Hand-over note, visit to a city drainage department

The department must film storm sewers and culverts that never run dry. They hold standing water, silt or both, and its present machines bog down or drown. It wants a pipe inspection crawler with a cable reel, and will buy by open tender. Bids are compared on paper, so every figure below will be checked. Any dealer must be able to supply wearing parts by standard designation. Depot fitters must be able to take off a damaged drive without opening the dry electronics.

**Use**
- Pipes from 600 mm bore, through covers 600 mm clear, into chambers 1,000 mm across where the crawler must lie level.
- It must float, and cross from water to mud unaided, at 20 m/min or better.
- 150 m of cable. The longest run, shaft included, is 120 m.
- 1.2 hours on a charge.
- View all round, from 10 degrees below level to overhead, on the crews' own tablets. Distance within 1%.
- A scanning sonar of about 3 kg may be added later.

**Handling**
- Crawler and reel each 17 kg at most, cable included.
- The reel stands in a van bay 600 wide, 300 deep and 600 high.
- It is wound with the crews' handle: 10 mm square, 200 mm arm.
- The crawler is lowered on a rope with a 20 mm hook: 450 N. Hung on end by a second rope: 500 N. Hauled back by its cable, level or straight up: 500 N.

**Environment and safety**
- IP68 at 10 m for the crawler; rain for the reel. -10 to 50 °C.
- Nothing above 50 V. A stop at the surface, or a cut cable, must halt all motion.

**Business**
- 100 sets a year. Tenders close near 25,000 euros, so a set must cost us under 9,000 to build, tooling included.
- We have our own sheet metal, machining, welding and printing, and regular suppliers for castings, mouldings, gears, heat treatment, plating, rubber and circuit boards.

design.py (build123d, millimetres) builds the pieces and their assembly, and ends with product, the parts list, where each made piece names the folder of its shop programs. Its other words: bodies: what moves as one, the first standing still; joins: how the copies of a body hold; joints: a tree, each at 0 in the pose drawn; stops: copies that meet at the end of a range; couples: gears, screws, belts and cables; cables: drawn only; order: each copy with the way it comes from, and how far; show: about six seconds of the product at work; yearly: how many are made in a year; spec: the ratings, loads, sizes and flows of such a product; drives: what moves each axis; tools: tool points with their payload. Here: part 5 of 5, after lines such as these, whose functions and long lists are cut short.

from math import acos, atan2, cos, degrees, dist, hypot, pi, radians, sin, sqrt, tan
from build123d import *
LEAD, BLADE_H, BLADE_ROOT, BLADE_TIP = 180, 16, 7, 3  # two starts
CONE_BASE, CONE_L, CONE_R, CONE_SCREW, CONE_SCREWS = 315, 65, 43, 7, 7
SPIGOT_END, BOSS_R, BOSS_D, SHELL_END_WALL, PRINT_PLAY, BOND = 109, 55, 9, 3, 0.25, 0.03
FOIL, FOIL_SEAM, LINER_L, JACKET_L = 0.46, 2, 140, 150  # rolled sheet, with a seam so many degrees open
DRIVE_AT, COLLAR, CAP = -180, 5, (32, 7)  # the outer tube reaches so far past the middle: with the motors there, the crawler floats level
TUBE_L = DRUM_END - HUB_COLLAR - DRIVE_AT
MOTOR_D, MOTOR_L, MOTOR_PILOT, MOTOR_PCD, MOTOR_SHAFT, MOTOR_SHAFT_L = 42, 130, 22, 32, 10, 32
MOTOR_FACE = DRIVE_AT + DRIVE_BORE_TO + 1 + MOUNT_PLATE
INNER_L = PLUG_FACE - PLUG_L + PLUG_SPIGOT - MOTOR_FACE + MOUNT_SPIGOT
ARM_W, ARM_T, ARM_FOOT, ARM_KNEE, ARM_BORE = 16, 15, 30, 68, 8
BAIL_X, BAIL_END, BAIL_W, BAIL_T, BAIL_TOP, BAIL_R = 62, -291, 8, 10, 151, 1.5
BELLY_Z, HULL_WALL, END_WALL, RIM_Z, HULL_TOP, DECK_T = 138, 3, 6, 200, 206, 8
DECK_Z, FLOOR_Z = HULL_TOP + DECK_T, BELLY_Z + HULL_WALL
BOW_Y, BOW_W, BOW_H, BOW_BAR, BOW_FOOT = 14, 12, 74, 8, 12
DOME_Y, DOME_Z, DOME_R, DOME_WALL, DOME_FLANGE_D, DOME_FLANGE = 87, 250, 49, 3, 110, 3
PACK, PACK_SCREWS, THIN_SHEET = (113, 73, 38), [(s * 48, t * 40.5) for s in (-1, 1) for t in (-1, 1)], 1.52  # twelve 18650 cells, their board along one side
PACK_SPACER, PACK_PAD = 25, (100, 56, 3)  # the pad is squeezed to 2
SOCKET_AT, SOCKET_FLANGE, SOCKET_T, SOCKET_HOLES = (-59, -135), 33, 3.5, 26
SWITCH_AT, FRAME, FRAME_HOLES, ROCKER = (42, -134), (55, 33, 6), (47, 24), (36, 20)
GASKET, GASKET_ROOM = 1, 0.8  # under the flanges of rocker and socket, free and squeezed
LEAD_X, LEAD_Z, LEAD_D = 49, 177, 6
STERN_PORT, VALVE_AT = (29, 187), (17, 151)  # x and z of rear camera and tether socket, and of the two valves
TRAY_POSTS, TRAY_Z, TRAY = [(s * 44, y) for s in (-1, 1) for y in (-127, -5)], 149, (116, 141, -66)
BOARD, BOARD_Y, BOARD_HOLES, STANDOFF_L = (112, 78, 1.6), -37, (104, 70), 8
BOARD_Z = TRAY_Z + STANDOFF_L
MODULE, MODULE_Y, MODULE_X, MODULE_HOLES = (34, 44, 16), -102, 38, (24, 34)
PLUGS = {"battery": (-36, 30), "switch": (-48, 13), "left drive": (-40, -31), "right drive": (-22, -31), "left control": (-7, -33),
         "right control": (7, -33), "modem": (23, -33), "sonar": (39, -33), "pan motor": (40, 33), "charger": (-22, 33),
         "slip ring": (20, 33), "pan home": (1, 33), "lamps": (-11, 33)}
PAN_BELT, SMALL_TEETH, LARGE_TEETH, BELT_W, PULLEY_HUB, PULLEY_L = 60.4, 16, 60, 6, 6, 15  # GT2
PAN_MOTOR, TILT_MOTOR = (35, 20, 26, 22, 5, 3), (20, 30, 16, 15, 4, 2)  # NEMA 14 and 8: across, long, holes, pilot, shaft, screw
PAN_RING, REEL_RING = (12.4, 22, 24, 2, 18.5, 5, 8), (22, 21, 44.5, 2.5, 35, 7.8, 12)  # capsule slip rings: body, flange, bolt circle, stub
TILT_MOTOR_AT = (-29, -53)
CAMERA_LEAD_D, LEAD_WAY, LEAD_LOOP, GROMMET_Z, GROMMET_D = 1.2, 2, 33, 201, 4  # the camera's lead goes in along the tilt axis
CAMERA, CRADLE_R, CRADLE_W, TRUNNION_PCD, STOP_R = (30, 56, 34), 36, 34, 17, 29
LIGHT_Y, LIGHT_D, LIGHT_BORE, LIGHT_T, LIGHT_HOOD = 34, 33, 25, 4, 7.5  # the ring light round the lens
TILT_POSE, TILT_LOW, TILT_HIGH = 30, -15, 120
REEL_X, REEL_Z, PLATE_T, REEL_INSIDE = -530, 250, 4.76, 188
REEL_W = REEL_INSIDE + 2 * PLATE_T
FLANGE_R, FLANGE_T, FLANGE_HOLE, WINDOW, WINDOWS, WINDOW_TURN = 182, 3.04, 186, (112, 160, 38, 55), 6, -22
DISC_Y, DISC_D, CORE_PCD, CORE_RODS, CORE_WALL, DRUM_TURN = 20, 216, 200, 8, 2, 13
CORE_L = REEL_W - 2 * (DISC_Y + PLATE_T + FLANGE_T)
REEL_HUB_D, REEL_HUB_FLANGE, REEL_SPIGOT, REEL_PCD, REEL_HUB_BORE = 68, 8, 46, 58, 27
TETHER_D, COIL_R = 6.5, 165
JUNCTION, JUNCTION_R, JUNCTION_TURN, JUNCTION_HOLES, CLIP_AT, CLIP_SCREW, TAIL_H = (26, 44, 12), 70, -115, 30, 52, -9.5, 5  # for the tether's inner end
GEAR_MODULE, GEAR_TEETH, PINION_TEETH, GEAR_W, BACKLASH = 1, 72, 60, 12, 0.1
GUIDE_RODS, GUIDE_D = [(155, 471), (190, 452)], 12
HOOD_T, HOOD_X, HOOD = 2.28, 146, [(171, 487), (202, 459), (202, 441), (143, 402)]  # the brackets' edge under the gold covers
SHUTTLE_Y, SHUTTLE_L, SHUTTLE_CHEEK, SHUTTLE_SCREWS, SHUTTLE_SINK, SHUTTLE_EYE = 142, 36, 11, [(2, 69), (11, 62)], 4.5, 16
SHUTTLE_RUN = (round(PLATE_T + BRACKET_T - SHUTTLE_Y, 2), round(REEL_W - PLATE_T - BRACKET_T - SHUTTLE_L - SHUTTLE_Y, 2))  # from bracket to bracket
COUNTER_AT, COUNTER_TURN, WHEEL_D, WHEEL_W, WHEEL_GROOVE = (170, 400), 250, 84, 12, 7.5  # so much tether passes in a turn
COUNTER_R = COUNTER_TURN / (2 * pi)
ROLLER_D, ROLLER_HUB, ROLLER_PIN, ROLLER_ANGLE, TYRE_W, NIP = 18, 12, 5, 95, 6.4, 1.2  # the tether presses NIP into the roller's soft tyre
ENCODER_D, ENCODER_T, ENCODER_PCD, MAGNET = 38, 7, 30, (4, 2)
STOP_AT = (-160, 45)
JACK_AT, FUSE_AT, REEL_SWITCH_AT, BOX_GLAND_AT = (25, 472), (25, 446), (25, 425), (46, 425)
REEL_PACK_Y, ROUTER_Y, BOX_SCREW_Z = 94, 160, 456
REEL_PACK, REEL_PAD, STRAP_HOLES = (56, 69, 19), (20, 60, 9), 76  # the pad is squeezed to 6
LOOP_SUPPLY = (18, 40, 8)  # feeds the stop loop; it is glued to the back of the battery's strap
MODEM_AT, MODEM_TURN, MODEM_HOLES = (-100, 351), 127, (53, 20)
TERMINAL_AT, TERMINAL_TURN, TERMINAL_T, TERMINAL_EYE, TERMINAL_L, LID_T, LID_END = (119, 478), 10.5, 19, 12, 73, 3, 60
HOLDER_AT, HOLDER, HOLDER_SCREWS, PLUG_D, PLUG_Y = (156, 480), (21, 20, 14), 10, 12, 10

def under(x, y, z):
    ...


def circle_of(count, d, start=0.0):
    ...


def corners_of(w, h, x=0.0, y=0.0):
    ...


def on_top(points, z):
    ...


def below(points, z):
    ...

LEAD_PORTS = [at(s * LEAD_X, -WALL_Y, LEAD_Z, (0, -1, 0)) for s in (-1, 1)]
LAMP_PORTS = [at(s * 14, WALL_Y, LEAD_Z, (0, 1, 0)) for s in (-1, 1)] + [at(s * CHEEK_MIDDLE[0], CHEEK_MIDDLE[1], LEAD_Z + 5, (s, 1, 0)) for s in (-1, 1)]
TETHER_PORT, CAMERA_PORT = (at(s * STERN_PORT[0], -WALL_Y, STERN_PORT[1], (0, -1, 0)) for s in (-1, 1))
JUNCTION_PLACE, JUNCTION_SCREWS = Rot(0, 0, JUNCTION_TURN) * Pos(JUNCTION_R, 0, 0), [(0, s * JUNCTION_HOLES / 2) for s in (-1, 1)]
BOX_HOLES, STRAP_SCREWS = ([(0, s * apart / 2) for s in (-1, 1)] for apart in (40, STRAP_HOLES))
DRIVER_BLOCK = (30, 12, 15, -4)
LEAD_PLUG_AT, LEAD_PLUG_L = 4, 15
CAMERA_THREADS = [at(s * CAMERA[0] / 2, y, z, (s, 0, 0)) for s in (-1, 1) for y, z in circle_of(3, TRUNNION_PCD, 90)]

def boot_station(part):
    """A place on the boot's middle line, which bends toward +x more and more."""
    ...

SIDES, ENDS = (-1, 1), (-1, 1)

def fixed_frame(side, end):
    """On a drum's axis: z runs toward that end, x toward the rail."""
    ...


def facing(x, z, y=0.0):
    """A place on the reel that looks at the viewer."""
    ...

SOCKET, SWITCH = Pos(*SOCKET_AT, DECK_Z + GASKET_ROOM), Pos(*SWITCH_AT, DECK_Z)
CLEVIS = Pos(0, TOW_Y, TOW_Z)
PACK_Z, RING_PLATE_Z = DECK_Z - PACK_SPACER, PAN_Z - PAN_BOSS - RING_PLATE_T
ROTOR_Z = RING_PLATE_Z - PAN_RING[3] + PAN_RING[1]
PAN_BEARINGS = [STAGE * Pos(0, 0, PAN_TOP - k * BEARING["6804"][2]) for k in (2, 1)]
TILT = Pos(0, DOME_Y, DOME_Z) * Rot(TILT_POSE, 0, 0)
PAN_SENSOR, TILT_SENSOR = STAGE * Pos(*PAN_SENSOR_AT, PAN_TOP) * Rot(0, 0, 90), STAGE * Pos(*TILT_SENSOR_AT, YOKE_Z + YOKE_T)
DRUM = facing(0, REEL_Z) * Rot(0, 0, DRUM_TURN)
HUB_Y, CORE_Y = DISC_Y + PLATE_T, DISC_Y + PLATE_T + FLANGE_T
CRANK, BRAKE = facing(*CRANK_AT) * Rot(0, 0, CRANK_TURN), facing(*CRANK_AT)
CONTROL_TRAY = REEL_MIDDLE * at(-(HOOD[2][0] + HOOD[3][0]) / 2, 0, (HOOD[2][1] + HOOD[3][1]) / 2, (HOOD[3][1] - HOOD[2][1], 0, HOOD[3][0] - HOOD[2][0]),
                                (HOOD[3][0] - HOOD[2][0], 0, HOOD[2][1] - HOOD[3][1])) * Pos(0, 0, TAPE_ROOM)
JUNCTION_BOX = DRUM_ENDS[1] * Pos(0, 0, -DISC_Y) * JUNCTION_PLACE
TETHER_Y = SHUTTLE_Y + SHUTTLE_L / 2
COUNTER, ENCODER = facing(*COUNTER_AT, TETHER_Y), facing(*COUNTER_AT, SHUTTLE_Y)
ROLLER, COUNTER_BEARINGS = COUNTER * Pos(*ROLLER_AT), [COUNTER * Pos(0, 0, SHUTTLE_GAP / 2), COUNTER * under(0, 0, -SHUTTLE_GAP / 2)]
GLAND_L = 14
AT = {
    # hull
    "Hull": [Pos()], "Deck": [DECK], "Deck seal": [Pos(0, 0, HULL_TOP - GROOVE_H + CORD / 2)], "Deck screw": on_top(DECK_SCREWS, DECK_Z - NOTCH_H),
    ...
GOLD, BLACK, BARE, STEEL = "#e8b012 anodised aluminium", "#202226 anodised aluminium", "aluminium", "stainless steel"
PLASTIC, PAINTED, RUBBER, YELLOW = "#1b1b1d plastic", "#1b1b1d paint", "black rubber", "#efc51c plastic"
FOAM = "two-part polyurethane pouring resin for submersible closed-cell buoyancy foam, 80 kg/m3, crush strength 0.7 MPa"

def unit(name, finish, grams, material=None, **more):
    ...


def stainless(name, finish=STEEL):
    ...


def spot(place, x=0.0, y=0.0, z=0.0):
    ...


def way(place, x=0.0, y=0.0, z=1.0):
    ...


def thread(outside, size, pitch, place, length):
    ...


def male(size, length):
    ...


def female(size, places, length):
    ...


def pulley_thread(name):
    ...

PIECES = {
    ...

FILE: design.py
    "Rear camera": unit("sealed rear camera 1080p with LEDs, Ethernet, 12 V 2 W, M16 x 1 with O-ring", BLACK, 30, threads=male(16, 16)),
    "Tether socket": unit("bulkhead socket M12 x 1 with O-ring, 2 poles, keyed, IP68", STEEL, 14, threads=male(12, END_WALL)),
    "Vacuum valve": unit("vacuum test valve M8 x 1 with O-ring and cap", STEEL, 7, threads=male(8, END_WALL)),
    "Relief valve": unit("pressure relief valve M12 x 1 with O-ring, 8 mm bore, opens outward at 0.3 bar, IP68", BLACK, 8, threads=male(12, END_WALL)),
    "Drum driver": unit("brushless motor driver 24 V, 8 A rated, 15 A peak, with Hall inputs and plug-in terminals", "dark grey plastic", 45, threads=female(3, below(corners_of(*MODULE_HOLES), 0), 7)),
    "Crawler modem": unit("two-wire carrier modem with line tap, Ethernet switch and serial port, 12 V 2 W", "dark grey plastic", 30, threads=female(3, below(corners_of(*MODULE_HOLES), 0), 7)),
    "Gearmotor": unit("brushless geared motor 42 mm, 24 V 120 W 4000 rpm, Hall encoder, winding thermistor, planetary 18:1, 4 N m", STEEL, 800, threads=female(4, below(circle_of(4, MOTOR_PCD, 45), 0), 9)),
    "Gearmotor shaft": unit("brushless geared motor 42 mm, 24 V 120 W 4000 rpm, Hall encoder, winding thermistor, planetary 18:1, 4 N m", STEEL, 30),
    "Gearmotor key": unit("parallel key DIN 6885 A 3 x 3 x 16", STEEL, 1.1, "stainless steel 316"),
    "Axle key": unit("parallel key DIN 6885 A 3 x 3 x 12", STEEL, 0.8, "stainless steel 316"),
    "Hub circlip": unit("circlip DIN 472 30 x 1.2", STEEL, 2, "stainless spring steel 301", flexible=True),
    "Pan circlip": unit("circlip DIN 471 20 x 1.2", STEEL, 1.4, "stainless spring steel 301", flexible=True),
    "Pinion circlip": unit("circlip DIN 471 12 x 1", STEEL, 0.5, "stainless spring steel 301", flexible=True),
    "Middle foam": unit(FOAM, "#e4dcb4 plastic", 142, "foam"),
    "Rear foam": unit(FOAM, "#e4dcb4 plastic", 142, "foam"),
    "Front foam": unit(FOAM, "#e4dcb4 plastic", 154, "foam"),
    "Cone foam": unit(FOAM, "#e4dcb4 plastic", 9, "foam"),
    "Pan motor": unit("stepper motor NEMA 14 x 20, 0.5 A, 0.07 N m", "blackened steel", 85, threads=female(3, on_top(corners_of(PAN_MOTOR[2], PAN_MOTOR[2]), 0), 5)),
    "Pan motor shaft": unit("stepper motor NEMA 14 x 20, 0.5 A, 0.07 N m", STEEL, 4.5),
    "Tilt motor": unit("stepper motor NEMA 8 x 30, 0.5 A, 0.018 N m", "blackened steel", 55, threads=female(2, on_top(corners_of(TILT_MOTOR[2], TILT_MOTOR[2]), 0), 5)),
    "Tilt motor shaft": unit("stepper motor NEMA 8 x 30, 0.5 A, 0.018 N m", STEEL, 2.9),
    "Pan pulley": unit("GT2 toothed pulley, 60 teeth, bore 20", BARE, 24, "aluminium 6061-T6", threads=pulley_thread("Pan pulley")),
    "Pan motor pulley": unit("GT2 toothed pulley, 16 teeth, bore 5", BARE, 4, "aluminium 6061-T6", threads=pulley_thread("Pan motor pulley")),
    "Tilt pulley": unit("GT2 toothed pulley, 60 teeth, bore 4", BARE, 28, "aluminium 6061-T6", threads=pulley_thread("Tilt pulley")),
    "Tilt motor pulley": unit("GT2 toothed pulley, 16 teeth, bore 4", BARE, 4, "aluminium 6061-T6", threads=pulley_thread("Tilt motor pulley")),
    "Pan belt": unit("toothed belt GT2, 2 mm pitch, 200 x 6", RUBBER, 2, "rubber CR"),
    "Tilt belt": unit("toothed belt GT2, 2 mm pitch, 200 x 6", RUBBER, 2, "rubber CR"),
    "Pan spacer": unit("bearing spacer ring 20 x 24 x 1", STEEL, 1, "stainless steel 316"),
    "Pan slip ring": unit("capsule slip ring 12.4 mm, 12 ways, 2 A, with Ethernet pairs", PLASTIC, 12),
    "Pan slip ring rotor": unit("capsule slip ring 12.4 mm, 12 ways, 2 A, with Ethernet pairs", PLASTIC, 1),
    "Pan rotor sleeve": unit("rubber tube 4.8 x 7.3, cut to length", RUBBER, 0.2, "rubber EPDM"),
    "Reel slip ring": unit("capsule slip ring 22 mm, 2 ways, 2 A", PLASTIC, 20),
    "Reel slip ring rotor": unit("capsule slip ring 22 mm, 2 ways, 2 A", PLASTIC, 2),
    "Reel rotor sleeve": unit("rubber tube 7.5 x 10.3, cut to length", RUBBER, 0.3, "rubber EPDM"),
    "Crank bush": unit("flanged bronze plain bearing 18 x 20 x 17", "brass", 11, "phosphor bronze"),
    "Roller tyre": unit("soft rubber tyre 18 x 6.4, EPDM, 30 Shore A", RUBBER, 1.2, "rubber EPDM"),
    "Pan home sensor": unit("reflective optical home switch 5 V, 16 mm high", PLASTIC, 1),
    "Tilt home sensor": unit("reflective optical home switch 5 V, 16 mm high", PLASTIC, 1),
    "Zoom camera": unit("network zoom camera block, 10 x optical, 4 MP, with lamp output, 12 V 4 W", "#15181f plastic", 85, threads=female(2, CAMERA_THREADS, 5)),
    "Ring light": unit("LED ring light 33 mm on an aluminium hood, 12 V 1 W", "#d9dadc plastic", 6),
    "Lead sleeve": unit("rubber tube 1.2 x 2.3, cut to length", RUBBER, 0.1, "rubber EPDM"),
    "Lead grommet": unit("rubber grommet for a 4 mm hole, grips a 1.2 mm lead", RUBBER, 0.1, "rubber EPDM"),
    "Wound tether": unit("tether cable 6.5 mm, two cores, aramid 300 kg, 150 m, wound", YELLOW, 6000),
    "Junction box": unit("gel-filled junction box, 2 poles, IP67", "dark grey plastic", 18, threads=female(3, below(JUNCTION_SCREWS, 0), 7)),
    "Tether clip": unit("rubber-lined P-clip for 6.5 mm cable", STEEL, 4, "stainless steel 316"),
    "Guide rod": unit("hardened and ground stainless guide rod 12 h6, cut to length", STEEL, 164, "stainless steel 420"),
    "Encoder": unit("potted magnetic encoder 38 mm, 360 pulses, 5 V, IP67", PLASTIC, 16),
    "Counter magnet": unit("diametrically magnetised NdFeB disc magnet 4 x 2, nickel-plated, for angle sensors", STEEL, 0.2),
    "Stop button": unit("latching emergency stop button 16 mm with gasket, 2 NC, 3 A, IP65", "#a5202c plastic", 18, threads=male(16, 10)),
    "Stop button nut": unit("ring nut M16 x 1", PLASTIC, 1, threads=[thread(False, 16, 1, Pos(0, 0, 3), 3)]),
    "Charging socket": unit("DC charging socket 5.5 x 2.1 with gasket and rubber cap, M8 x 1, IP67", STEEL, 5, threads=male(8, 14)),
    "Charging socket nut": unit("ring nut M8 x 1", STEEL, 1, threads=[thread(False, 8, 1, Pos(0, 0, 2), 2)]),
    "Reel battery": unit("Li-ion pack 3S 11.1 V 3.4 Ah for the reel, with protection board and thermistor", "blue plastic", 155),
    "Strap pad": unit("closed-cell foam pad 20 x 60 x 9, adhesive on both faces", "grey plastic", 1, "foam"),
    "Loop supply": unit("potted DC converter, 9 to 18 V in, 12 V out, limited to 0.1 A", PLASTIC, 12),
    "Tray tape": unit("self-adhesive closed-cell EPDM foam tape 12 x 3, cut to length", RUBBER, 3, "foam"),
    "Strap spacer": unit("hexagon spacer M3 x 25, tapped through", "brass", 3, "brass C360", threads=female(3, [Pos(0, 0, PACK_SPACER)], PACK_SPACER)),
    "Fuse holder": unit("panel fuse holder M12 x 1 with gasket and a 5 x 20 fuse, 2 A, IP67", PLASTIC, 6, threads=male(12, 10)),
    "Fuse holder nut": unit("ring nut M12 x 1", PLASTIC, 1, threads=[thread(False, 12, 1, Pos(0, 0, 3), 3)]),
    "Reel switch": unit("latching push switch M12 x 1 with O-ring, 2 A, IP67", STEEL, 8, threads=male(12, 10)),
    "Reel switch nut": unit("ring nut M12 x 1", PLASTIC, 1, threads=[thread(False, 12, 1, Pos(0, 0, 3), 3)]),
    "Box gland": unit("cable gland M16 x 1 with O-ring and a four-hole insert, IP68", PLASTIC, 6, "PA6-GF30", threads=male(16, 7)),
    "Box gland nut": unit("ring nut M16 x 1", PLASTIC, 1, threads=[thread(False, 16, 1, Pos(0, 0, 3), 3)]),
    "Wi-Fi router": unit("Wi-Fi router module with counter input and antenna socket, 12 V 2 W", "dark grey plastic", 35, threads=female(3, below(BOX_HOLES, 0), 7)),
    "Reel modem": unit("potted two-wire carrier modem with line tap, 12 V 2 W, IP67", PLASTIC, 28, threads=female(3, below(corners_of(*MODEM_HOLES), 0), 7)),
    "Tie mount": unit("cable tie mount with M2 thread", PLASTIC, 1, threads=female(2, [under(0, 0, 0)], 7)),
    "Antenna": unit("stub antenna 2.4 GHz, M6 stud", PLASTIC, 8, threads=male(6, 6)),
    "Tether plug": unit("push-pull plug, 2 poles, keyed, IP68", STEEL, 22),
    "Terminal potting": unit("polyurethane potting compound", PLASTIC, 11, "resin"),
    "Deck screw": stainless("ISO4762 M3x10"),
    "Pan base screw": stainless("ISO4762 M3x10"),
    "Junction box screw": stainless("ISO4762 M3x10"),
    "Battery screw": stainless("ISO4762 M3x35"),
    "Socket screw": stainless("ISO4762 M3x8"),
    "Switch screw": stainless("ISO4762 M3x8"),
    "Tray screw": stainless("ISO4762 M3x8"),
    "Pan motor screw": stainless("ISO4762 M3x8"),
    "Reel slip ring screw": stainless("ISO4762 M3x8"),
    "Board screw": stainless("ISO4762 M3x6"),
    "Module screw": stainless("ISO4762 M3x6"),
    "Rail screw": stainless("ISO4762 M5x25"),
    "Clevis screw": stainless("ISO4762 M5x14"),
    "Arm top screw": stainless("ISO4762 M4x16"),
    "Bail screw": stainless("ISO4762 M4x16"),
    "Block screw": stainless("ISO4762 M4x16"),
    "Jaw screw": stainless("ISO4762 M3x35", "blackened steel"),
    "Axle screw": stainless("ISO4762 M4x25"),
    "Pan slip ring screw": stainless("ISO4762 M2x5"),
    "Ring plate screw": stainless("ISO4762 M2x8"),
    "Tilt motor screw": stainless("ISO4762 M2x8"),
    "Sensor screw": stainless("ISO4762 M2x6"),
    "Shroud screw": stainless("ISO4762 M2x6"),
    "Cheek screw": stainless("ISO4762 M2.5x10"),
    "Reel hub screw": stainless("ISO4762 M4x14"),
    "Shuttle screw": stainless("ISO4762 M4x20"),
    "Bezel screw": stainless("ISO10642 M3x14"),
    "Bow screw": stainless("ISO10642 M4x16"),
    "Clamp screw": stainless("ISO10642 M4x16"),
    "Gearmotor screw": stainless("ISO10642 M4x16"),
    "Surround screw": stainless("ISO10642 M4x16"),
    "Core screw": stainless("ISO10642 M4x16"),
    "Cone screw": stainless("ISO10642 M3x10"),
    "Yoke screw": stainless("ISO10642 M3x10"),
    "Modem screw": stainless("ISO10642 M3x10"),
    "Shell screw": stainless("ISO10642 M3x8"),
    "Lid screw": stainless("ISO10642 M3x8", "blackened steel"),
    "Housing screw": stainless("ISO10642 M3x8"),
    "Shell end screw, thread lock": stainless("ISO10642 M3x10"),
    "Frame screw": stainless("ISO10642 M4x12"),
    "Stub screw": stainless("ISO10642 M4x10"),
    "Gear screw": stainless("ISO4762 M4x20"),
    "Trunnion screw": stainless("ISO10642 M2x8"),
    "Small bracket screw": stainless("ISO10642 M2x10"),
    "Tie mount screw": stainless("ISO10642 M2x10"),
    "Bracket screw": stainless("ISO10642 M5x12"),
    "Antenna post screw": stainless("ISO10642 M5x12"),
    "Encoder screw": stainless("ISO10642 M3x14"),
    "Wing screw": stainless("ISO7380 M4x10"),
    "Tether clip screw": stainless("ISO7380 M4x6"),
    "Arm side screw": stainless("ISO7380 M3x20"),
    "Inner tube screw, thread lock": stainless("ISO10642 M2.5x6"),
    "Outer tube screw, thread lock": stainless("ISO7380 M3x5"),
    "Cover screw": stainless("ISO7380 M3x6"),
    "Control tray screw": stainless("ISO7380 M3x8"),
    "Box screw": stainless("ISO7380 M3x6"),
    "Strap screw": stainless("ISO7380 M3x6"),
    "Holder screw": stainless("ISO7380 M3x6"),
    "Pulley set screw": stainless("ISO4026 M3x4"),
}


def share(name, k=0, of=1):
    """The k-th of so many equal shares of a piece's copies."""
    n = len(AT[name]) // of
    return [f"{name}-{i + 1}" for i in range(k * n, (k + 1) * n)]


def every(*names):
    return [copy for name in names for copy in share(name)]


def place_of(copy):
    name, _, number = copy.rpartition("-")
    return AT[name][int(number) - 1]


def drum_body(k):
    hand = ("Left", "Right")[k]
    shared = ("Shell screw", "Shell insert", "Shell end screw, thread lock", "Shell end insert", "Middle foam", "Rear foam", "Front foam", "Heat liner", "Cooling disc", "Outer tube",
              "Outer tube screw, thread lock", "Tube seal", "Rear hub", "Front hub", "Felt ring", "Lip seal", "Drum bearing outer ring", "Hub circlip", "Drive hub", "Hub cap",
              "Gearmotor shaft", "Gearmotor key")
    return every(f"{hand} middle shell", f"{hand} end shell") + [copy for name in shared for copy in share(name, k, 2)]


BODIES = {
    "hull": ["Hull-1"], "left drum": drum_body(0), "right drum": drum_body(1),
    "pan stage": every("Pan spindle", "Pan pulley", "Pan bearing inner ring", "Pan circlip", "Pan spacer", "Pan slip ring rotor", "Pan rotor sleeve", "Yoke base", "Yoke screw", "Cheek dowel", "Stop cheek",
                       "Motor cheek", "Tilt stop pin", "Cheek screw", "Tilt bearing outer ring", "Tilt motor", "Tilt motor washer", "Tilt motor screw", "Tilt belt", "Tilt home sensor",
                       "Lead grommet", "Camera shroud", "Shroud screw") + ["Pulley set screw-1", "Sensor screw-2"],
    "pan rotor": ["Pan motor shaft-1", "Pan motor pulley-1", "Pulley set screw-2"],
    "camera": every("Camera cradle", "Zoom camera", "Ring light", "Lead trunnion", "Lead sleeve", "Trunnion", "Trunnion screw", "Tilt bearing inner ring", "Tilt pulley") + ["Pulley set screw-3"],
    "tilt rotor": ["Tilt motor shaft-1", "Tilt motor pulley-1", "Pulley set screw-4"],
    "toggle": ["Tow toggle-1", "Tow pin-2", "Tow pin nut-2"],
    "reel drum": every("Reel flange", "Hub disc", "Far hub disc", "Reel hub", "Reel bearing outer ring", "Core rod", "Core screw", "Reel core", "Wound tether", "Drum gear", "Gear screw",
                       "Reel hub screw", "Reel slip ring", "Reel slip ring screw", "Junction box", "Junction box screw", "Tether clip", "Tether clip screw"),
    "crank socket": every("Socket shaft", "Pinion", "Pinion circlip"),
    "shuttle": every("Shuttle", "Shuttle cheek", "Shuttle screw", "Counter bearing outer ring", "Roller pin", "Encoder", "Encoder screw"),
    "counter": every("Counter wheel", "Counter magnet", "Counter bearing inner ring"), "roller": every("Pinch roller", "Roller tyre"),
}


def joined(first, second, how):
    """Each copy of the first piece with the copy of the second that takes it."""
    a, b = every(*first.split(", ")), every(*second.split(", "))
    return [[copy, b[k * len(b) // len(a)], how] for k, copy in enumerate(a)]


HUBS = [f"{end} hub-{n}" for n in (1, 2) for end in ("Rear", "Front")]
JOINS = [
    *[[copy, hub, "press"] for k, hub in enumerate(HUBS) for name in ("Drum bearing outer ring", "Lip seal", "Felt ring") for copy in share(name, k, 4)],
    *joined("Hub cap", "Drive hub", "press"), *joined("Middle foam", "Left middle shell, Right middle shell", "glue"),
    *[[f"{end} foam-{k}", f"{hand} end shell-{n}", "glue"] for k, hand in ((1, "Left"), (2, "Right")) for n, end in ((1, "Rear"), (2, "Front"))],
    *joined("Heat jacket", "Inner tube", "glue"), *joined("Heat liner", "Left middle shell, Right middle shell", "glue"), *joined("Cooling disc", "Heat liner", "glue"),
    # The inserts are knurled, and melted in with an iron
    *joined("Shell insert", "Left middle shell, Right middle shell", "press"), *joined("Shell end insert", "Left end shell, Right end shell", "press"),
    *joined("Cheek dowel", "Yoke base", "press"), *joined("Ring light", "Camera cradle", "glue"), *joined("Battery pack", "Battery pad", "glue"),
    *joined("Standoff", "Board tray", "press"), *joined("Cover pin", "Battery cover", "press"), *joined("Pan bearing outer ring", "Pan base", "press"),
    *joined("Tilt bearing outer ring", "Stop cheek, Motor cheek", "press"), *joined("Tilt stop pin, Lead grommet", "Stop cheek", "press"), *joined("Lead sleeve", "Lead trunnion", "press"),
    *joined("Pan slip ring rotor", "Pan rotor sleeve", "press"), *joined("Pan rotor sleeve", "Pan spindle", "press"), *joined("Battery pad", "Battery cover", "glue"),
    *joined("Reel slip ring rotor", "Reel rotor sleeve", "press"), ["Reel rotor sleeve-1", "Stub axle-1", "press"], *joined("Reel bearing outer ring", "Reel hub", "press"),
    *joined("Crank bush", "Crank housing", "press"), *joined("Counter bearing outer ring", "Shuttle, Shuttle cheek", "press"), *joined("Roller pin", "Shuttle", "press"),
    *joined("Counter bearing inner ring", "Counter wheel", "press"), *joined("Roller tyre", "Pinch roller", "press"),
    *joined("Counter magnet", "Counter wheel", "glue"), *joined("Tray tape", "Control tray", "glue"), *joined("Terminal potting", "Terminal body", "glue"),
    *joined("Strap pad, Loop supply", "Battery strap", "glue"), *joined("Reel battery", "Strap pad", "glue"),
    *joined("Strain relief boot", "Tether gland", "press"),  # the gland's nut squeezes it
    *joined("Tether plug", "Plug holder", "press"),  # pushed in and pulled out by hand
]


def hinge(name, on, moves, place, axis, **more):
    return {"name": name, "type": "hinge", "on": on, "moves": moves, "at": spot(place), "axis": axis, **more}


X, Y, Z = [1, 0, 0], [0, 1, 0], [0, 0, 1]
JOINTS = [
    hinge("left drum", "hull", "left drum", fixed_frame(-1, 1), Y), hinge("right drum", "hull", "right drum", fixed_frame(1, 1), Y),
    hinge("pan", "hull", "pan stage", PAN_BEARINGS[1], Z), hinge("pan rotor", "hull", "pan rotor", AT["Pan motor"][0], Z),
    hinge("tilt", "pan stage", "camera", TILT, X, range=[TILT_LOW - TILT_POSE, TILT_HIGH - TILT_POSE]), hinge("tilt rotor", "pan stage", "tilt rotor", AT["Tilt motor"][0], X),
    hinge("toggle", "hull", "toggle", CLEVIS, X, range=[-181.5, 1.5], holds_by="load"),  # from straight up to hanging; the tether's pull swings it
    hinge("crank", "hull", "crank socket", CRANK, Y, holds_by=["Brake block-1", "Socket shaft-1"]), hinge("reel", "hull", "reel drum", facing(0, REEL_Z, REEL_W / 2), Y),
    {"name": "shuttle", "type": "slide", "on": "hull", "moves": "shuttle", "at": spot(facing(*GUIDE_RODS[0], TETHER_Y)), "axis": Y, "range": list(SHUTTLE_RUN), "holds_by": "hand"},
    hinge("counter", "shuttle", "counter", COUNTER, Y), hinge("roller", "shuttle", "roller", ROLLER, Y),
]

# ---- Order of assembly. Set screws, the axle nuts and all screws on the drums and arms go in with medium thread lock.


def back(direction):
    return [-v for v in direction]


def put(names, direction=None, travel=60, **more):
    names = [names] if isinstance(names, str) else names
    return {"put": names, **({"from": direction, "travel": travel} if direction else {}), **more}


def driven(names, travel=30):
    """Screws and fittings go in along their own axes; parallel ones share a step."""
    ways = {}
    for copy in names:
        ways.setdefault(tuple(v + 0.0 for v in way(place_of(copy))), []).append(copy)
    return [put(some, list(direction), travel) for direction, some in ways.items()]


def group(name, steps, direction, travel):
    return [{"group": name, "steps": steps}, put("@" + name, direction, travel)]


def bearing(name, number):
    return [f"{name} bearing outer ring-{number}", f"{name} bearing inner ring-{number}"]


def hub_steps(hub, n, out):
    """An end hub with its bearing and seals; out points to that end of the drum."""
    return [put(hub), put(bearing("Drum", n), out, 40), put(f"Hub circlip-{n}", out, 30), put(f"Lip seal-{2 * n}", out, 25), put(f"Lip seal-{2 * n - 1}", out, 20), put(f"Felt ring-{n}", out, 15)]


def shell_steps(shell, inserts, foam, lining=()):
    return [put(shell), *driven(inserts, 10), *(put(copy, Y, 2 * SPIGOT_END) for copy in lining), put(foam, in_place="poured")]


def drum_steps(k):
    n, rear, front, hand, aft = k + 1, 2 * k + 1, 2 * k + 2, ("Left", "Right")[k], back(Y)
    steps = [
        put([f"Gearmotor-{n}", f"Gearmotor shaft-{n}"]), *driven([f"Gearmotor key-{n}"], 6), put(f"Motor mount-{n}", Y), *driven(share("Gearmotor screw", k, 2)),
        *group(f"{hand} inner tube", [put(f"Inner tube-{n}"), put(f"Heat jacket-{n}", Y, JACKET_L + 20)], aft, INNER_L), *driven(share("Inner tube screw, thread lock", 2 * k, 4)),
        *group(f"{hand} rear hub", [*hub_steps(f"Rear hub-{n}", rear, aft), put(f"Tube seal-{front}", Y, 20), put(f"Rear axle-{n}", aft, 70), *driven([f"Axle key-{n}"], 6),
                                    put(f"Tube plug-{n}", Y, 40), put(f"Axle nut-{n}", Y, 20)], aft, 40),
        *driven(share("Inner tube screw, thread lock", 2 * k + 1, 4)), put(f"Outer tube-{n}", Y, TUBE_L + 10), *driven(share("Outer tube screw, thread lock", 2 * k + 1, 4)),
        *group(f"{hand} rear shell", shell_steps(f"{hand} end shell-1", share("Shell end insert", rear - 1, 4), f"Rear foam-{n}"), Y, TUBE_L + 20),
        *driven(share("Shell end screw, thread lock", rear - 1, 4)),
        *group(f"{hand} middle shell", shell_steps(f"{hand} middle shell-1", share("Shell insert", k, 2), f"Middle foam-{n}", [f"Heat liner-{n}", *share("Cooling disc", k, 2)]), Y, 120 - DRIVE_AT),
        *group(f"{hand} drive hub", [put(f"Drive hub-{n}"), put(f"Tube seal-{rear}", aft, 25), put(f"Hub cap-{n}", Y, 12)], Y, 50), *driven(share("Outer tube screw, thread lock", 2 * k, 4)),
        *group(f"{hand} front shell", [*shell_steps(f"{hand} end shell-2", share("Shell end insert", front - 1, 4), f"Front foam-{n}"),
                                       *group(f"{hand} front hub", hub_steps(f"Front hub-{n}", front, Y), Y, 60), *driven(share("Shell end screw, thread lock", front - 1, 4))], Y, -60 - DRIVE_AT),
        *driven(share("Shell screw", k, 2)), put(f"Front axle-{n}", Y, 50), put(f"Axle seal-{n}", aft, 8),
    ]
    for number, out, name in ((rear, aft, "Rear"), (front, Y, "Front")):
        steps += [put(f"{name} {hand.lower()} arm-1", out, 100), put(f"Cone carrier-{number}", out, 30), *driven(share("Axle screw", number - 1, 4)),
                  *group(f"cone {number}", [put(f"End cone-{number}"), put(f"Cone foam-{number}", in_place="poured")], out, 30), *driven(share("Cone screw", number - 1, 4))]
    return steps + driven([f"Lead gland-{n}"])


DOWNWARD = back(Z)
CAMERA_STEPS = [
    put("Pan base-1"), put(bearing("Pan", 1), Z, 25), put(bearing("Pan", 2), Z, 25), put(["Pan motor-1", "Pan motor shaft-1"], DOWNWARD, 30),
    put(every("Pan motor washer"), Z, 10), *driven(every("Pan motor screw")),
    put("Pan home sensor-1", Z, 20), *driven(["Sensor screw-1"]), put("Pan spacer-1", Z, 10),
    *group("spindle", [put("Pan spindle-1"), put("Pan rotor sleeve-1", DOWNWARD, 30), put("Pan pulley-1", DOWNWARD, 40), *driven(["Pulley set screw-1"])], Z, 40), put("Pan circlip-1", DOWNWARD, 10),
    put("Pan motor pulley-1", Z, 20), *driven(["Pulley set screw-2"]), put("Pan belt-1", in_place="wound"),
    put("Slip ring plate-1", DOWNWARD, 10), *driven(every("Ring plate screw")),
    put(["Pan slip ring-1", "Pan slip ring rotor-1"], DOWNWARD, 40), *driven(every("Pan slip ring screw")),
    *group("yoke base", [put("Yoke base-1"), *driven(every("Cheek dowel"), 10)], Z, 10), *driven(every("Yoke screw")),
    put("Tilt home sensor-1", Z, 20), *driven(["Sensor screw-2"]),
    *group("stop cheek", [put("Stop cheek-1"), put(bearing("Tilt", 1), X, 10), put(["Tilt stop pin-1", "Lead grommet-1"], back(X), 10)], back(X), 10), *driven(share("Cheek screw", 0, 2)),
    *group("camera", [put("Camera cradle-1"), put("Zoom camera-1", way(TILT, 0, -1, 0), 80), *driven(every("Ring light"), 10),
                      put("Lead trunnion-1", back(X), 10), put("Lead sleeve-1", back(X), 10), put("Trunnion-1", X, 10), *driven(every("Trunnion screw"))], X, 90),
    *group("motor cheek", [put("Motor cheek-1"), put(bearing("Tilt", 2), back(X), 10), put(["Tilt motor-1", "Tilt motor shaft-1"], back(X), 30),
                           put(every("Tilt motor washer"), X, 10), *driven(every("Tilt motor screw"))], X, 60),
    *driven(share("Cheek screw", 1, 2)), put(["Tilt pulley-1", "Tilt motor pulley-1"], X, 20), *driven(["Pulley set screw-3", "Pulley set screw-4"], 10),
    put("Tilt belt-1", in_place="wound"),
]
DECK_STEPS = [
    put("Deck-1"), put(["Bezel seal-1", "Hatch seal-1", "Dome-1"], Z, 10), *group("bezel", [put("Bezel-1"), put("Dome seal-1", DOWNWARD, 12)], Z, 80), *driven(every("Bezel screw")),
    put(["Lifting bow-1", "Socket gasket-1", "Switch gasket-1"], Z, 30), put(["Deck socket-1", "Rocker switch-1"], Z, 30), put("Switch frame-1", Z, 20),
    *driven(every("Bow screw") + every("Socket screw", "Switch screw")), put("Socket cap-1", Z, 20),
]
CRAWLER_STEPS = [
    put("Hull-1"), put(every("Rail"), DOWNWARD, 30), *driven(every("Rail screw")), put("Tow clevis-1", back(Y), 30), *driven(every("Clevis screw")),
    *group("toggle", [put("Tow toggle-1"), *driven(["Tow pin-2"], 40), *driven(["Tow pin nut-2"])], back(Y), 40), *driven(["Tow pin-1"], 40), *driven(["Tow pin nut-1"]),
    put("Wing-1", back(X), 20), put("Wing-2", X, 20), *driven(every("Wing screw"), 15),
    *group("tray", [put("Board tray-1"), put(every("Standoff"), DOWNWARD, 12), put(every("Drum driver", "Crawler modem"), Z, 20), *driven(every("Module screw"))], Z, 70),
    *driven(every("Tray screw")), put("Main board-1", Z, 60), *driven(every("Board screw")), *group("camera stage", CAMERA_STEPS, Z, 80), *driven(every("Pan base screw")),
    put("Camera shroud-1", Z, 60), *driven(every("Shroud screw")),
    *driven(every("Lamp", "Rear camera", "Tether socket", "Vacuum valve", "Relief valve", "Lead socket")), put("Deck seal-1", Z, 10), *group("deck", DECK_STEPS, Z, 90), *driven(every("Deck screw")),
    *group("battery", [put("Battery cover-1"), put(every("Cover pin"), Z, 30), put("Battery pad-1", DOWNWARD, 20), put("Battery pack-1", DOWNWARD, 30),
                       put(every("Battery spacer"), DOWNWARD, 30), put("Battery plate-1", DOWNWARD, 10), *driven(every("Battery screw"), 40)], Z, 40),
    *driven(share("Thumb screw")[:4]), *group("left drum", drum_steps(0), back(X), 120), *group("right drum", drum_steps(1), X, 120), *driven(every("Arm top screw", "Arm side screw")),
    put(every("Bail clamp"), Z, 20), *driven(every("Clamp screw")), put("Bail-1", DOWNWARD, 20), *driven(every("Bail screw", "Lead plug")),
]
NEAR = back(Y)
# The slip ring's lead goes through the far hub disc into the junction box as the drum is closed. The tether's inner end is put out through a window of the far flange,
# clipped and connected from outside, and the tether is then wound on with the crank.
REEL_DRUM_STEPS = [
    *group("near end", [put("Hub disc-1"), put("Reel hub-1", Y, 20), put(bearing("Reel", 1), NEAR, 20), put("Drum gear-1", NEAR, 20), *driven(every("Gear screw")),
                        put(["Reel slip ring-1", "Reel slip ring rotor-1"], Y, 20), *driven(every("Reel slip ring screw"))], None, 0),
    put("Reel flange-1", Y, 40), put(every("Core rod"), Y, 20), *driven(share("Core screw", 0, 2)), put("Reel core-1", Y, CORE_L + 10), put("Reel flange-2", Y, 20),
    *group("far end", [put("Far hub disc-1"), put("Reel hub-2", NEAR, 20), put(bearing("Reel", 2), Y, 20), put(["Junction box-1", "Tether clip-1"], Y, 20),
                       *driven(every("Reel hub screw", "Junction box screw", "Tether clip screw"))], Y, 20),
    *driven(share("Core screw", 1, 2)),
]
SHUTTLE_STEPS = [
    put("Shuttle-1"), put("Roller pin-1", Y, 25),
    *group("counter", [put("Counter wheel-1"), put(bearing("Counter", 1), NEAR, 15), put(bearing("Counter", 2), Y, 15), put("Counter magnet-1", NEAR, 10)], Y, 40),
    *group("roller", [put("Pinch roller-1"), put("Roller tyre-1", Y, 12)], Y, 25), put("Shuttle cheek-1", Y, 20),
    put("Encoder-1", NEAR, 20), *driven(every("Shuttle screw", "Encoder screw")), put(every("Guide rod"), NEAR, 60),
]
CONTROL_STEPS = [
    put("Control cover-1"), *driven(every("Stop button", "Charging socket", "Fuse holder", "Reel switch")),
    *driven(every("Stop button nut", "Charging socket nut", "Fuse holder nut", "Reel switch nut"), 26),
    *group("reel battery", [put("Battery strap-1"), put(every("Strap pad", "Strap spacer"), X, 10), *driven(every("Strap screw"), 10), put("Loop supply-1", back(X), 10), put("Reel battery-1", X, 30)], DOWNWARD, 90),
    put("Wi-Fi router-1", DOWNWARD, 80), *driven(every("Box screw", "Box gland")), *driven(every("Box gland nut"), 10),
]
REEL_STEPS = [
    put("Near plate-1"), put("Front surround-1", NEAR, 20), put("Back surround-1", Y, 20), *driven(share("Surround screw", 0, 2)),
    put(["Stub axle-1", "Guide bracket-1", "Control cheek-1", "Reel modem-1", "Antenna post-1", *every("Tie mount", "Foot beam", "Anchor bar", "Tie rod")], Y, 20),
    *driven([copy for name in ("Stub screw", "Frame screw", "Bracket screw", "Small bracket screw") for copy in share(name, 0, 2)] + every("Modem screw", "Tie mount screw", "Antenna post screw")),
    *group("crank bearing", [put("Crank housing-1"), put("Crank bush-1", Y, 20)], Y, 20), *driven(every("Housing screw")), put("Reel rotor sleeve-1", Y, 10),
    put("Socket shaft-1", NEAR, 35), put("Brake block-1", NEAR, 20), *driven(every("Block screw", "Brake screw", "Jaw screw"), 35), put("Pinion-1", Y, 20), put("Pinion circlip-1", Y, 8),
    *group("reel drum", REEL_DRUM_STEPS, Y, 200), *group("shuttle", SHUTTLE_STEPS, Y, 20),
    *group("far side", [put("Far plate-1"), put("Front surround-2", NEAR, 20), put("Back surround-2", Y, 20), *driven(share("Surround screw", 1, 2)),
                        put(["Stub axle-2", "Guide bracket-2", "Control cheek-2"], NEAR, 20),
                        *driven([copy for name in ("Stub screw", "Bracket screw", "Small bracket screw") for copy in share(name, 1, 2)])], Y, 40),
    *driven(share("Frame screw", 1, 2)), *group("control box", CONTROL_STEPS, Z, 100), put("Guide cover-1", Z, 40),
    *group("control tray", [put("Control tray-1"), put("Tray tape-1", back(way(CONTROL_TRAY)), 10)], way(CONTROL_TRAY), 10), *driven(every("Cover screw", "Control tray screw"), 12),
    *driven(every("Antenna")), put("Wound tether-1", in_place="wound"), put("Plug holder-1", NEAR, 20), *driven(every("Holder screw")), put("Tether plug-1", DOWNWARD, 30),
    *group("terminal", [put("Terminal body-1"), *driven(every("Plug lead gland")), *driven(every("Tether gland")), *driven(every("Strain relief boot"), 10),
                        put("Terminal potting-1", in_place="poured"), put("Terminal lid-1", NEAR, 10), *driven(every("Lid screw"))], NEAR, 20),
    *driven(["Thumb screw-5"]),
]

# ---- Electrics
# Rails in the crawler: 21.6 V (18 to 25.2) from the pack, 20 A at most, through a 15 A fuse on the main board and the rocker switch.
#   Drive rail: the same, behind the relay K1, 6 A at most to each brushless driver, which gives its motor 6 A, and up to 15 A for seconds at low speed.
#   K2 first charges this rail through 27 ohms, and the controller lets K1 close once it reads 90% of the pack's volts there.
#   12 V, 3 A, for modem and cameras, and 5 V, 1 A, from step-down converters on the board.
#   Sonar rail, 12 V, 1 A, and lamp rail, 12 V, 2 A: each has a fuse and a short-circuit-proof converter of its own, so a flooded plug or lamp takes nothing else down.
# Charging: 25.2 V, 3 A, by two poles of the deck socket, a 4 A fuse and a diode that keeps those poles dead; the hatch stays shut.
#   Should a cell vent, the relief valve in the stern lets the gas out from 0.3 bar, away from hatch and dome; vacuum and depth press it shut.
# Drum motors, their Hall encoders and thermistors: one driver each, by the black drum leads (3 x 0.75 FEP and 6 x 0.08) and the hollow rear axles. No brakes.
#   The thermistors go on to the controller, which slows a drum whose winding passes 100 C.
# Pan stepper: driver A1, by the pan motor lead. Tilt stepper: driver A2, through the pan slip ring. Both hang on the drive rail. Home switches: controller inputs, 5 V.
# Zoom camera and its ring light: 12 V and Ethernet through the pan slip ring and the hollow trunnion. Rear camera: 12 V and Ethernet from the modem. Four lamps: lamp rail, dimmed by Q1.
# Before a run the hull is pumped down to 70 kPa absolute through the vacuum valve. From -10 to 70 C that reads 63 to 82; the board's sensor warns above 90.
# Sonar: its rail and serial by the other four poles of the deck socket. Tether: two cores between the modems, through the junction box and the reel's slip ring.
# Stop loop: the coils of K1 and K2 get their 12 V, 45 mA, from a converter in the reel, through the stop button and along the tether's two cores, under the modems' carrier.
#   The controller switches the coils through optocouplers, so nothing in the crawler can feed them, and cores that touch short them out.
# Reel: 11.1 V, 1 A, from its own pack, through a 2 A fuse and the reel switch to router, modem and the stop loop's converter; the counter's encoder goes to the router.


def lead(d, finish, points, bodies=("hull",), radius=None):
    """A cable along a polyline whose corners are rounded. bodies, radius: one for all points, or one for each."""
    points = [Vector(*p) for p in points]
    bodies = list(bodies) * len(points) if len(bodies) == 1 else bodies
    radii = radius if isinstance(radius, list) else [radius or 4 * d] * len(points)
    runs = [b - a for a, b in zip(points, points[1:])]
    stations = [(bodies[0], points[0], runs[0])]
    for k, (a, b) in enumerate(zip(runs, runs[1:])):
        room = min(a.length * (0.97 if k == 0 else 0.49), b.length * (0.97 if k == len(runs) - 2 else 0.49))
        cut = min(room, radii[k + 1] * tan(radians(a.get_angle(b)) / 2))
        stations += [(bodies[k + 1], points[k + 1] + run.normalized() * (s * cut), run) for s, run in ((-1, a), (1, b))]
    stations.append((bodies[-1], points[-1], runs[-1]))
    return {"d": d, "finish": finish, "through": [[body, [round(v, 2) for v in p], [round(v, 3) for v in run.normalized()]] for body, p, run in stations]}


def pair(points, apart):
    """A red and a black core side by side."""
    return [lead(2.2, finish, [Vector(*p) + Vector(*apart) * s for p in points]) for finish, s in ((RED, 0.5), (PLASTIC, -0.5))]


def from_board(name, z):
    """Out of one of the main board's plugs and up to the height z."""
    x, y = PLUGS[name]
    return [(x, y + BOARD_Y, BOARD_Z + BOARD[2]), (x, y + BOARD_Y, z)]


def on_reel(*points):
    return [(REEL_X + x, y, z) for x, y, z in points]


def drum_leads(k):
    """From the driver to the socket, and in one length from the plug to the motor. The cable is fed through axle and arm before these are screwed together, and gets its plug last."""
    s, gland, frame, plug = SIDES[k], AT["Lead gland"][k], fixed_frame(SIDES[k], -1), AT["Lead plug"][k]
    corner = CONE_BASE + ARM_T / 2 + 1.9
    outside = [spot(plug, z=LEAD_PLUG_L - 7), (s * LEAD_X, -205, LEAD_Z), (s * (LEAD_X + 2), -270, 166), spot(gland, z=GLAND_L + 19), spot(gland, z=-14)]
    inside = [spot(frame, 40, 0, corner), spot(frame, -1.4, 0, corner), spot(frame, -1.4, 0, CONE_BASE - 40), spot(frame, z=MOTOR_FACE + MOTOR_L)]
    return [lead(LEAD_D, RUBBER, [(s * LEAD_X, BLOCK_Y - DRIVER_BLOCK[1], LEAD_Z), spot(LEAD_PORTS[k], z=-END_WALL)]),
            lead(LEAD_D, RUBBER, outside + inside, radius=[200] * 6 + [3 * LEAD_D, 200, 200])]


BLOCK_Y, MODULE_TOP = MODULE_Y + DRIVER_BLOCK[3] + DRIVER_BLOCK[1] / 2, TRAY_Z + THIN_SHEET + MODULE[2]
RED, GREY, LEAD_SLOT_X = "red plastic", "grey plastic", -(CAMERA[0] + CRADLE_W) / 4
ROTOR_TOP, BOOT_TIP, GAP_Y = (0, DOME_Y, ROTOR_Z + PAN_RING[-1]), AT["Strain relief boot"][0] * boot_station(1), PLATE_T + 1.2
PACK_END, ROUTER_FOOT, BOX_WALL = REEL_PACK_Y - REEL_PACK[1] / 2, BOX_SCREW_Z - 18.5, -HOOD_X - HOOD_T
LOOP_X = BOX_WALL - PACK_SPACER - HOOD_T - LOOP_SUPPLY[2] / 2


def over_counter(angle):
    """Where the tether lies on the counter wheel, as a station of its cable."""
    place = COUNTER * Rot(0, 0, angle)
    return ["shuttle", spot(place, COUNTER_R), way(place, 0, -1, 0)]


def tether():
    """From the top of the coil, over the counter wheel, to the parked terminal."""
    run = lead(TETHER_D, YELLOW, [*on_reel((222, TETHER_Y, 410), (262, TETHER_Y - 10, 345), (250, -10, 340)), spot(BOOT_TIP, z=20), spot(BOOT_TIP)], radius=40)
    coil = facing(0, REEL_Z, TETHER_Y) * Rot(0, 0, 100)
    return {**run, "through": [["hull", spot(coil, COIL_R - 1), way(coil, 0, -1, 0)], *(over_counter(a) for a in (100, 70, 40)), *run["through"][1:]]}


def into_box(dy, dz):
    """Through one hole of the control box's gland."""
    return [(x, BOX_GLAND_AT[0] + dy, BOX_GLAND_AT[1] + dz) for x in (-112, -166)]


CABLES = [
    *drum_leads(0), *drum_leads(1),
    *pair([*from_board("battery", 178), (14, -22, 178), (18, -46, 179), (-20, -50, 179), (-20, -50, PACK_Z)], (4, 4, 0)),  # slack to lift the cover off and unplug
    *pair([*from_board("switch", 180), (0, -92, 180), (6, SWITCH_AT[1], 180), (36, SWITCH_AT[1], 180), (36, SWITCH_AT[1], DECK_Z + GASKET_ROOM - 18)], (3, 4, 0)),
    *pair([*from_board("left drive", LEAD_Z), (PLUGS["left drive"][0], BLOCK_Y, LEAD_Z)], (5, 0, 0)),
    *pair([*from_board("right drive", LEAD_Z), (30, -82, LEAD_Z), (30, BLOCK_Y, LEAD_Z)], (5, 2, 0)),
    lead(2, GREY, [*from_board("left control", 173), (-27, -86, 173), (-27, BLOCK_Y, 173)]), lead(2, GREY, [*from_board("right control", 173), (46, -86, 173), (46, BLOCK_Y, 173)]),
    lead(2.5, GREY, [*from_board("modem", 183), (8, -90, 183), (8, -90, MODULE_TOP)]),
    lead(2.5, GREY, [*from_board("sonar", 184), (-10, -92, 184), (-10, SOCKET_AT[1], 184), (*SOCKET_AT, 184), spot(SOCKET, z=-16)]),
    lead(3, RED, [*from_board("charger", 184), (-60, -14, 184.5), (-60, SOCKET_AT[1] + 4, 184.5), spot(SOCKET, -1, 4, -16)]),
    lead(2, YELLOW, [spot(TETHER_PORT, z=-END_WALL), spot(TETHER_PORT, z=-END_WALL - 12), (-14.5, -118, STERN_PORT[1]), (-14.5, -118, MODULE_TOP)]),
    lead(2.5, GREY, [spot(CAMERA_PORT, z=-16), spot(CAMERA_PORT, z=-28), (12, -110, STERN_PORT[1]), (12, -110, MODULE_TOP)]),
    *(lead(1.5, RED, [spot(port, z=-END_WALL), spot(port, z=-END_WALL - 7), (*spot(port, z=-END_WALL - 7)[:2], 152 + 2 * k), (s * 57, 108, 152 + 2 * k), (s * 57, 22, 152 + 2 * k),
                      (s * 57, 22, 174 + 2 * k), *from_board("lamps", 174 + 2 * k)[::-1]]) for k, (port, s) in enumerate(zip(LAMP_PORTS, SIDES * 2))),
    lead(2, GREY, [*from_board("pan motor", 174), (32, 14, 174), (32, DOME_Y - PAN_BELT, 154), (PAN_MOTOR[0] / 2, DOME_Y - PAN_BELT, 154)]),
    lead(1.5, GREY, [*from_board("pan home", 180), (27, 12, 180), spot(PAN_SENSOR, -16, -12, 7), spot(PAN_SENSOR, 6, -12, 6), spot(PAN_SENSOR, 6, -3, 6)]),
    lead(3, GREY, [*from_board("slip ring", 177), (56, 16, 177), (56, 16, 147), (56, DOME_Y, 145.2), (PAN_RING[2] / 2, DOME_Y, 145.2)]),
    lead(2.5, "blue plastic", [(-PAN_RING[2] / 2, DOME_Y, 145.4), (-56, DOME_Y, 145.4), (-56, 12, 147), (-56, 12, 183), (-8, -88, 183), (-8, -88, MODULE_TOP)]),
    lead(1.2, GREY, [ROTOR_TOP, (0, DOME_Y, 199), (-16, DOME_Y - 12, 199), (-16, DOME_Y + TILT_MOTOR_AT[0], DOME_Z + TILT_MOTOR_AT[1]), spot(AT["Tilt motor"][0], z=-TILT_MOTOR[1])], ["pan stage"]),
    lead(1, GREY, [ROTOR_TOP, (0, DOME_Y, 199), spot(TILT_SENSOR, 6, -9, 4), spot(TILT_SENSOR, 6, -3, 4)], ["pan stage"]),
    lead(CAMERA_LEAD_D, RUBBER, [ROTOR_TOP, (0, DOME_Y, GROMMET_Z), (-LEAD_LOOP, DOME_Y, GROMMET_Z), (-LEAD_LOOP, DOME_Y, DOME_Z),
                                 *(spot(TILT, x, y) for x, y in ((LEAD_SLOT_X, 0), (LEAD_SLOT_X, 1 - LEAD_LOOP), (-8, 1 - LEAD_LOOP), (-8, -CAMERA[1] / 2)))], ["pan stage"] * 4 + ["camera"] * 4, 3.8),
    lead(1, RED, [spot(TILT, 0, CAMERA[1] / 2, LIGHT_BORE / 2 + 0.5), spot(TILT, 0, LIGHT_Y - 2, LIGHT_BORE / 2 + 0.5)], ["camera"]),
    lead(1.6, STEEL, [spot(SOCKET, 0, 0, 25), spot(SOCKET, -6, -2, 27), spot(SOCKET, -16, -6, 24), spot(SOCKET, -26, -7, 6), spot(SOCKET, -28, -17, 5), spot(SOCKET, -18, -19, 6), spot(SOCKET, -13, -13, 6.5)]),
    # the reel
    tether(),
    lead(3.5, RUBBER, [spot(AT["Plug lead gland"][0], z=GLAND_L - 4), *on_reel((134, -TERMINAL_T / 2, 362), (143, -23, 350), (165, -23, 362), (160, -PLUG_Y, 425)), spot(AT["Tether plug"][0], z=-15)], radius=30),
    lead(TETHER_D, YELLOW, [spot(JUNCTION_BOX, 0, JUNCTION[1] / 2, TAIL_H), spot(JUNCTION_BOX, 0, CLIP_AT + 22, TAIL_H),
                            *(spot(DRUM * Rot(0, 0, a), 120, 0, y - REEL_W) for a, y in ((WINDOW_TURN + 70, DISC_Y - 3), (WINDOW_TURN + 52, CORE_Y + 4)))], ["reel drum"], 40),
    lead(3, GREY, [spot(DRUM, z=-HUB_Y - REEL_HUB_FLANGE - REEL_RING[1]), spot(DRUM, z=-REEL_W / 2), spot(JUNCTION_BOX, z=-50), spot(JUNCTION_BOX)], ["reel drum"]),
    lead(1.5, RUBBER, [spot(DRUM, z=12 - HUB_Y - REEL_HUB_FLANGE), *on_reel((0, GAP_Y, REEL_Z), (-42, GAP_Y, 292), (-76, GAP_Y + 2, 319)), spot(AT["Reel modem"][0], -30.5, 0, 5)]),
    lead(2.5, GREY, [spot(AT["Reel modem"][0], 10, 0, 12), *on_reel((-112, 21, 366), (-122, 21, 398), (-108, 34, 416), *into_box(2, -2), (-170, 70, 424), (-170, ROUTER_Y - 20, 424),
                                                                  (-157, ROUTER_Y, 420), (-157, ROUTER_Y, ROUTER_FOOT))]),
    lead(2, RED, [spot(AT["Reel modem"][0], 20, 0, 12), *on_reel((-118, 20, 376), (-126, 20, 398), (-104, 30, 416), *into_box(-2, -2), (-172, STOP_AT[1], 436), (*STOP_AT, 454), (*STOP_AT, HOOD[0][1] + HOOD_T - 24))]),
    lead(2, RED, on_reel((-160, PACK_END, 436), (-160, 52, 436), (-182, 44, 442), (-182, *FUSE_AT), (-HOOD_X - 26, *FUSE_AT))),
    lead(2, RED, on_reel((-HOOD_X - 22, FUSE_AT[0], FUSE_AT[1] - 6), (-HOOD_X - 22, FUSE_AT[0], 434), (-HOOD_X - 16, FUSE_AT[0], REEL_SWITCH_AT[1] + 6))),
    lead(2, RED, on_reel((-HOOD_X - 20, *REEL_SWITCH_AT), (-176, REEL_SWITCH_AT[0], 429), (-190, STOP_AT[1], 456), (-190, ROUTER_Y, 456), (BOX_WALL - 18, ROUTER_Y, 456))),
    # to the stop loop's converter, and on to the button
    lead(1.5, RED, on_reel((BOX_WALL - 18, ROUTER_Y - 14, BOX_SCREW_Z), (LOOP_X, ROUTER_Y - 14, BOX_SCREW_Z), (LOOP_X, REEL_PACK_Y + LOOP_SUPPLY[1] / 2, BOX_SCREW_Z))),
    lead(1.5, RED, on_reel((LOOP_X, REEL_PACK_Y - LOOP_SUPPLY[1] / 2, BOX_SCREW_Z), (LOOP_X, STOP_AT[1], BOX_SCREW_Z), (STOP_AT[0] - 4, STOP_AT[1], BOX_SCREW_Z),
                           (STOP_AT[0] - 4, STOP_AT[1], HOOD[0][1] + HOOD_T - 24))),
    lead(2, PLASTIC, on_reel((BOX_WALL - 18, ROUTER_Y - 10, 472), (-174, ROUTER_Y - 10, 472), (-174, REEL_PACK_Y + 20, 474), (BOX_WALL - REEL_PACK[2], REEL_PACK_Y + 20, 474))),
    lead(1.5, RED, on_reel((-HOOD_X - 14, *JACK_AT), (-HOOD_X - 22, *JACK_AT), (-HOOD_X - 22, FUSE_AT[0], FUSE_AT[1] + 6))),
    lead(1.5, PLASTIC, on_reel((-HOOD_X - 14, JACK_AT[0], JACK_AT[1] + 2), (-175, JACK_AT[0], JACK_AT[1] + 2), (-175, REEL_PACK_Y - 20, 475), (BOX_WALL - REEL_PACK[2], REEL_PACK_Y - 20, 475))),
    lead(3, RUBBER, [spot(ENCODER, -13.4, 13.4, ENCODER_T / 2), *on_reel((143, SHUTTLE_Y - ENCODER_T / 2, 421), (134, SHUTTLE_Y + 6, 422), (131, SHUTTLE_Y + 6, 456), (131, 65, 450), (131, 24, 530), (98, 16, 512),
                                                                   (100, 17, 440), (0, 17, 414), (-70, 19, 428), (-98, 44, 428), *into_box(2, 2), (-172, 70, 428), (-172, ROUTER_Y - 30, 428),
                                                                   (-160, ROUTER_Y - 12, 423), (-160, ROUTER_Y - 12, ROUTER_FOOT))], ["shuttle"] * 4 + ["hull"] * 13),
    lead(1.5, RUBBER, [spot(AT["Antenna"][0], z=-6), spot(AT["Antenna"][0], z=-18), *on_reel((68, 20, 432), (0, 20, 412), (-72, 21, 424), (-100, 40, 427), *into_box(-2, 2), (-176, 70, 428),
                                                                                     (-176, ROUTER_Y, 428), (-157, ROUTER_Y + 12, 424), (-157, ROUTER_Y + 12, ROUTER_FOOT))]),
]


def pay_out(run):
    """The joints once the crawler has screwed itself so far forward and drawn that much tether off the reel."""
    drum, reel = 360 * run / LEAD, degrees(run / (COIL_R - TETHER_D / 2))
    moves = {"left drum": -drum, "right drum": drum, "crank": -reel * GEAR_TEETH / PINION_TEETH, "counter": 360 * run / COUNTER_TURN, "roller": -degrees(2 * run / ROLLER_D)}
    return {joint: round(value, 1) for joint, value in moves.items()}


product = {
    "name": "Amphibious twin-screw pipe inspection crawler robot with cable reel",
    "yearly": 100,
    "pieces": PIECES,
    "bodies": BODIES,
    "joins": JOINS,
    "joints": JOINTS,
    "stops": [{"joint": "shuttle", "at": end, "between": [half, bracket]} for end, half, bracket in zip(SHUTTLE_RUN, every("Shuttle", "Shuttle cheek"), every("Guide bracket"))],
    "couples": [{"follows": "pan rotor", "drive": "pan", "between": ["Pan motor pulley-1", "Pan pulley-1"], "belt": "Pan belt-1"},
                {"follows": "tilt rotor", "drive": "tilt", "between": ["Tilt motor pulley-1", "Tilt pulley-1"], "belt": "Tilt belt-1"},
                {"follows": "reel", "drive": "crank", "ratio": -PINION_TEETH / GEAR_TEETH, "between": ["Drum gear-1", "Pinion-1"]}],
    "drives": [*({"joint": f"{side} drum", "by": [f"Gearmotor-{n}", f"Gearmotor shaft-{n}"], "rated": 4, "peak": 10, "speed": 1200, "brake": False} for n, side in ((1, "left"), (2, "right"))),
               {"joint": "pan", "by": ["Pan motor-1", "Pan motor shaft-1"], "rated": 0.2, "peak": 0.25, "speed": 60, "brake": False},
               {"joint": "tilt", "by": ["Tilt motor-1", "Tilt motor shaft-1"], "rated": 0.055, "peak": 0.065, "speed": 40, "brake": False}],
    "tools": [{"on": "Zoom camera-1", "at": spot(TILT, 0, CAMERA[1] / 2 + 4, 0), "payload_kg": 0}],
    "cables": CABLES,
    "order": CRAWLER_STEPS + group("reel", REEL_STEPS, back(X), 100),
    "show": [{"move": {**pay_out(run), "pan": pan, "tilt": tilt}, "seconds": 2, "steady": True} for run, pan, tilt in ((450, 0, -30), (900, 120, 45), (1350, 240, 0))],
    # Volts, watts, IP 68 and depth are the crawler's; the reel's electrics are shut against rain and the tether's drip.
    "spec": {"grams": 30000, "volts": 21.6, "watts": 110, "run_hours": 1.2, "ip": 68, "depth_m": 10, "celsius": [-10, 50], "use": "outdoor, wet",
             "loads": [{"on": "Lifting bow-1", "newtons": 450, "way": Z, "at": [0, BOW_Y, DECK_Z + BOW_H - BOW_BAR]},
                       *({"on": "Tow pin-1", "newtons": 500, "way": pull, "at": spot(CLEVIS)} for pull in (back(Y), Z)),
                       {"on": "Bail-1", "newtons": 500, "way": back(Y), "at": [0, BAIL_END + BAIL_W, BAIL_TOP - BAIL_T / 2]}]},
}
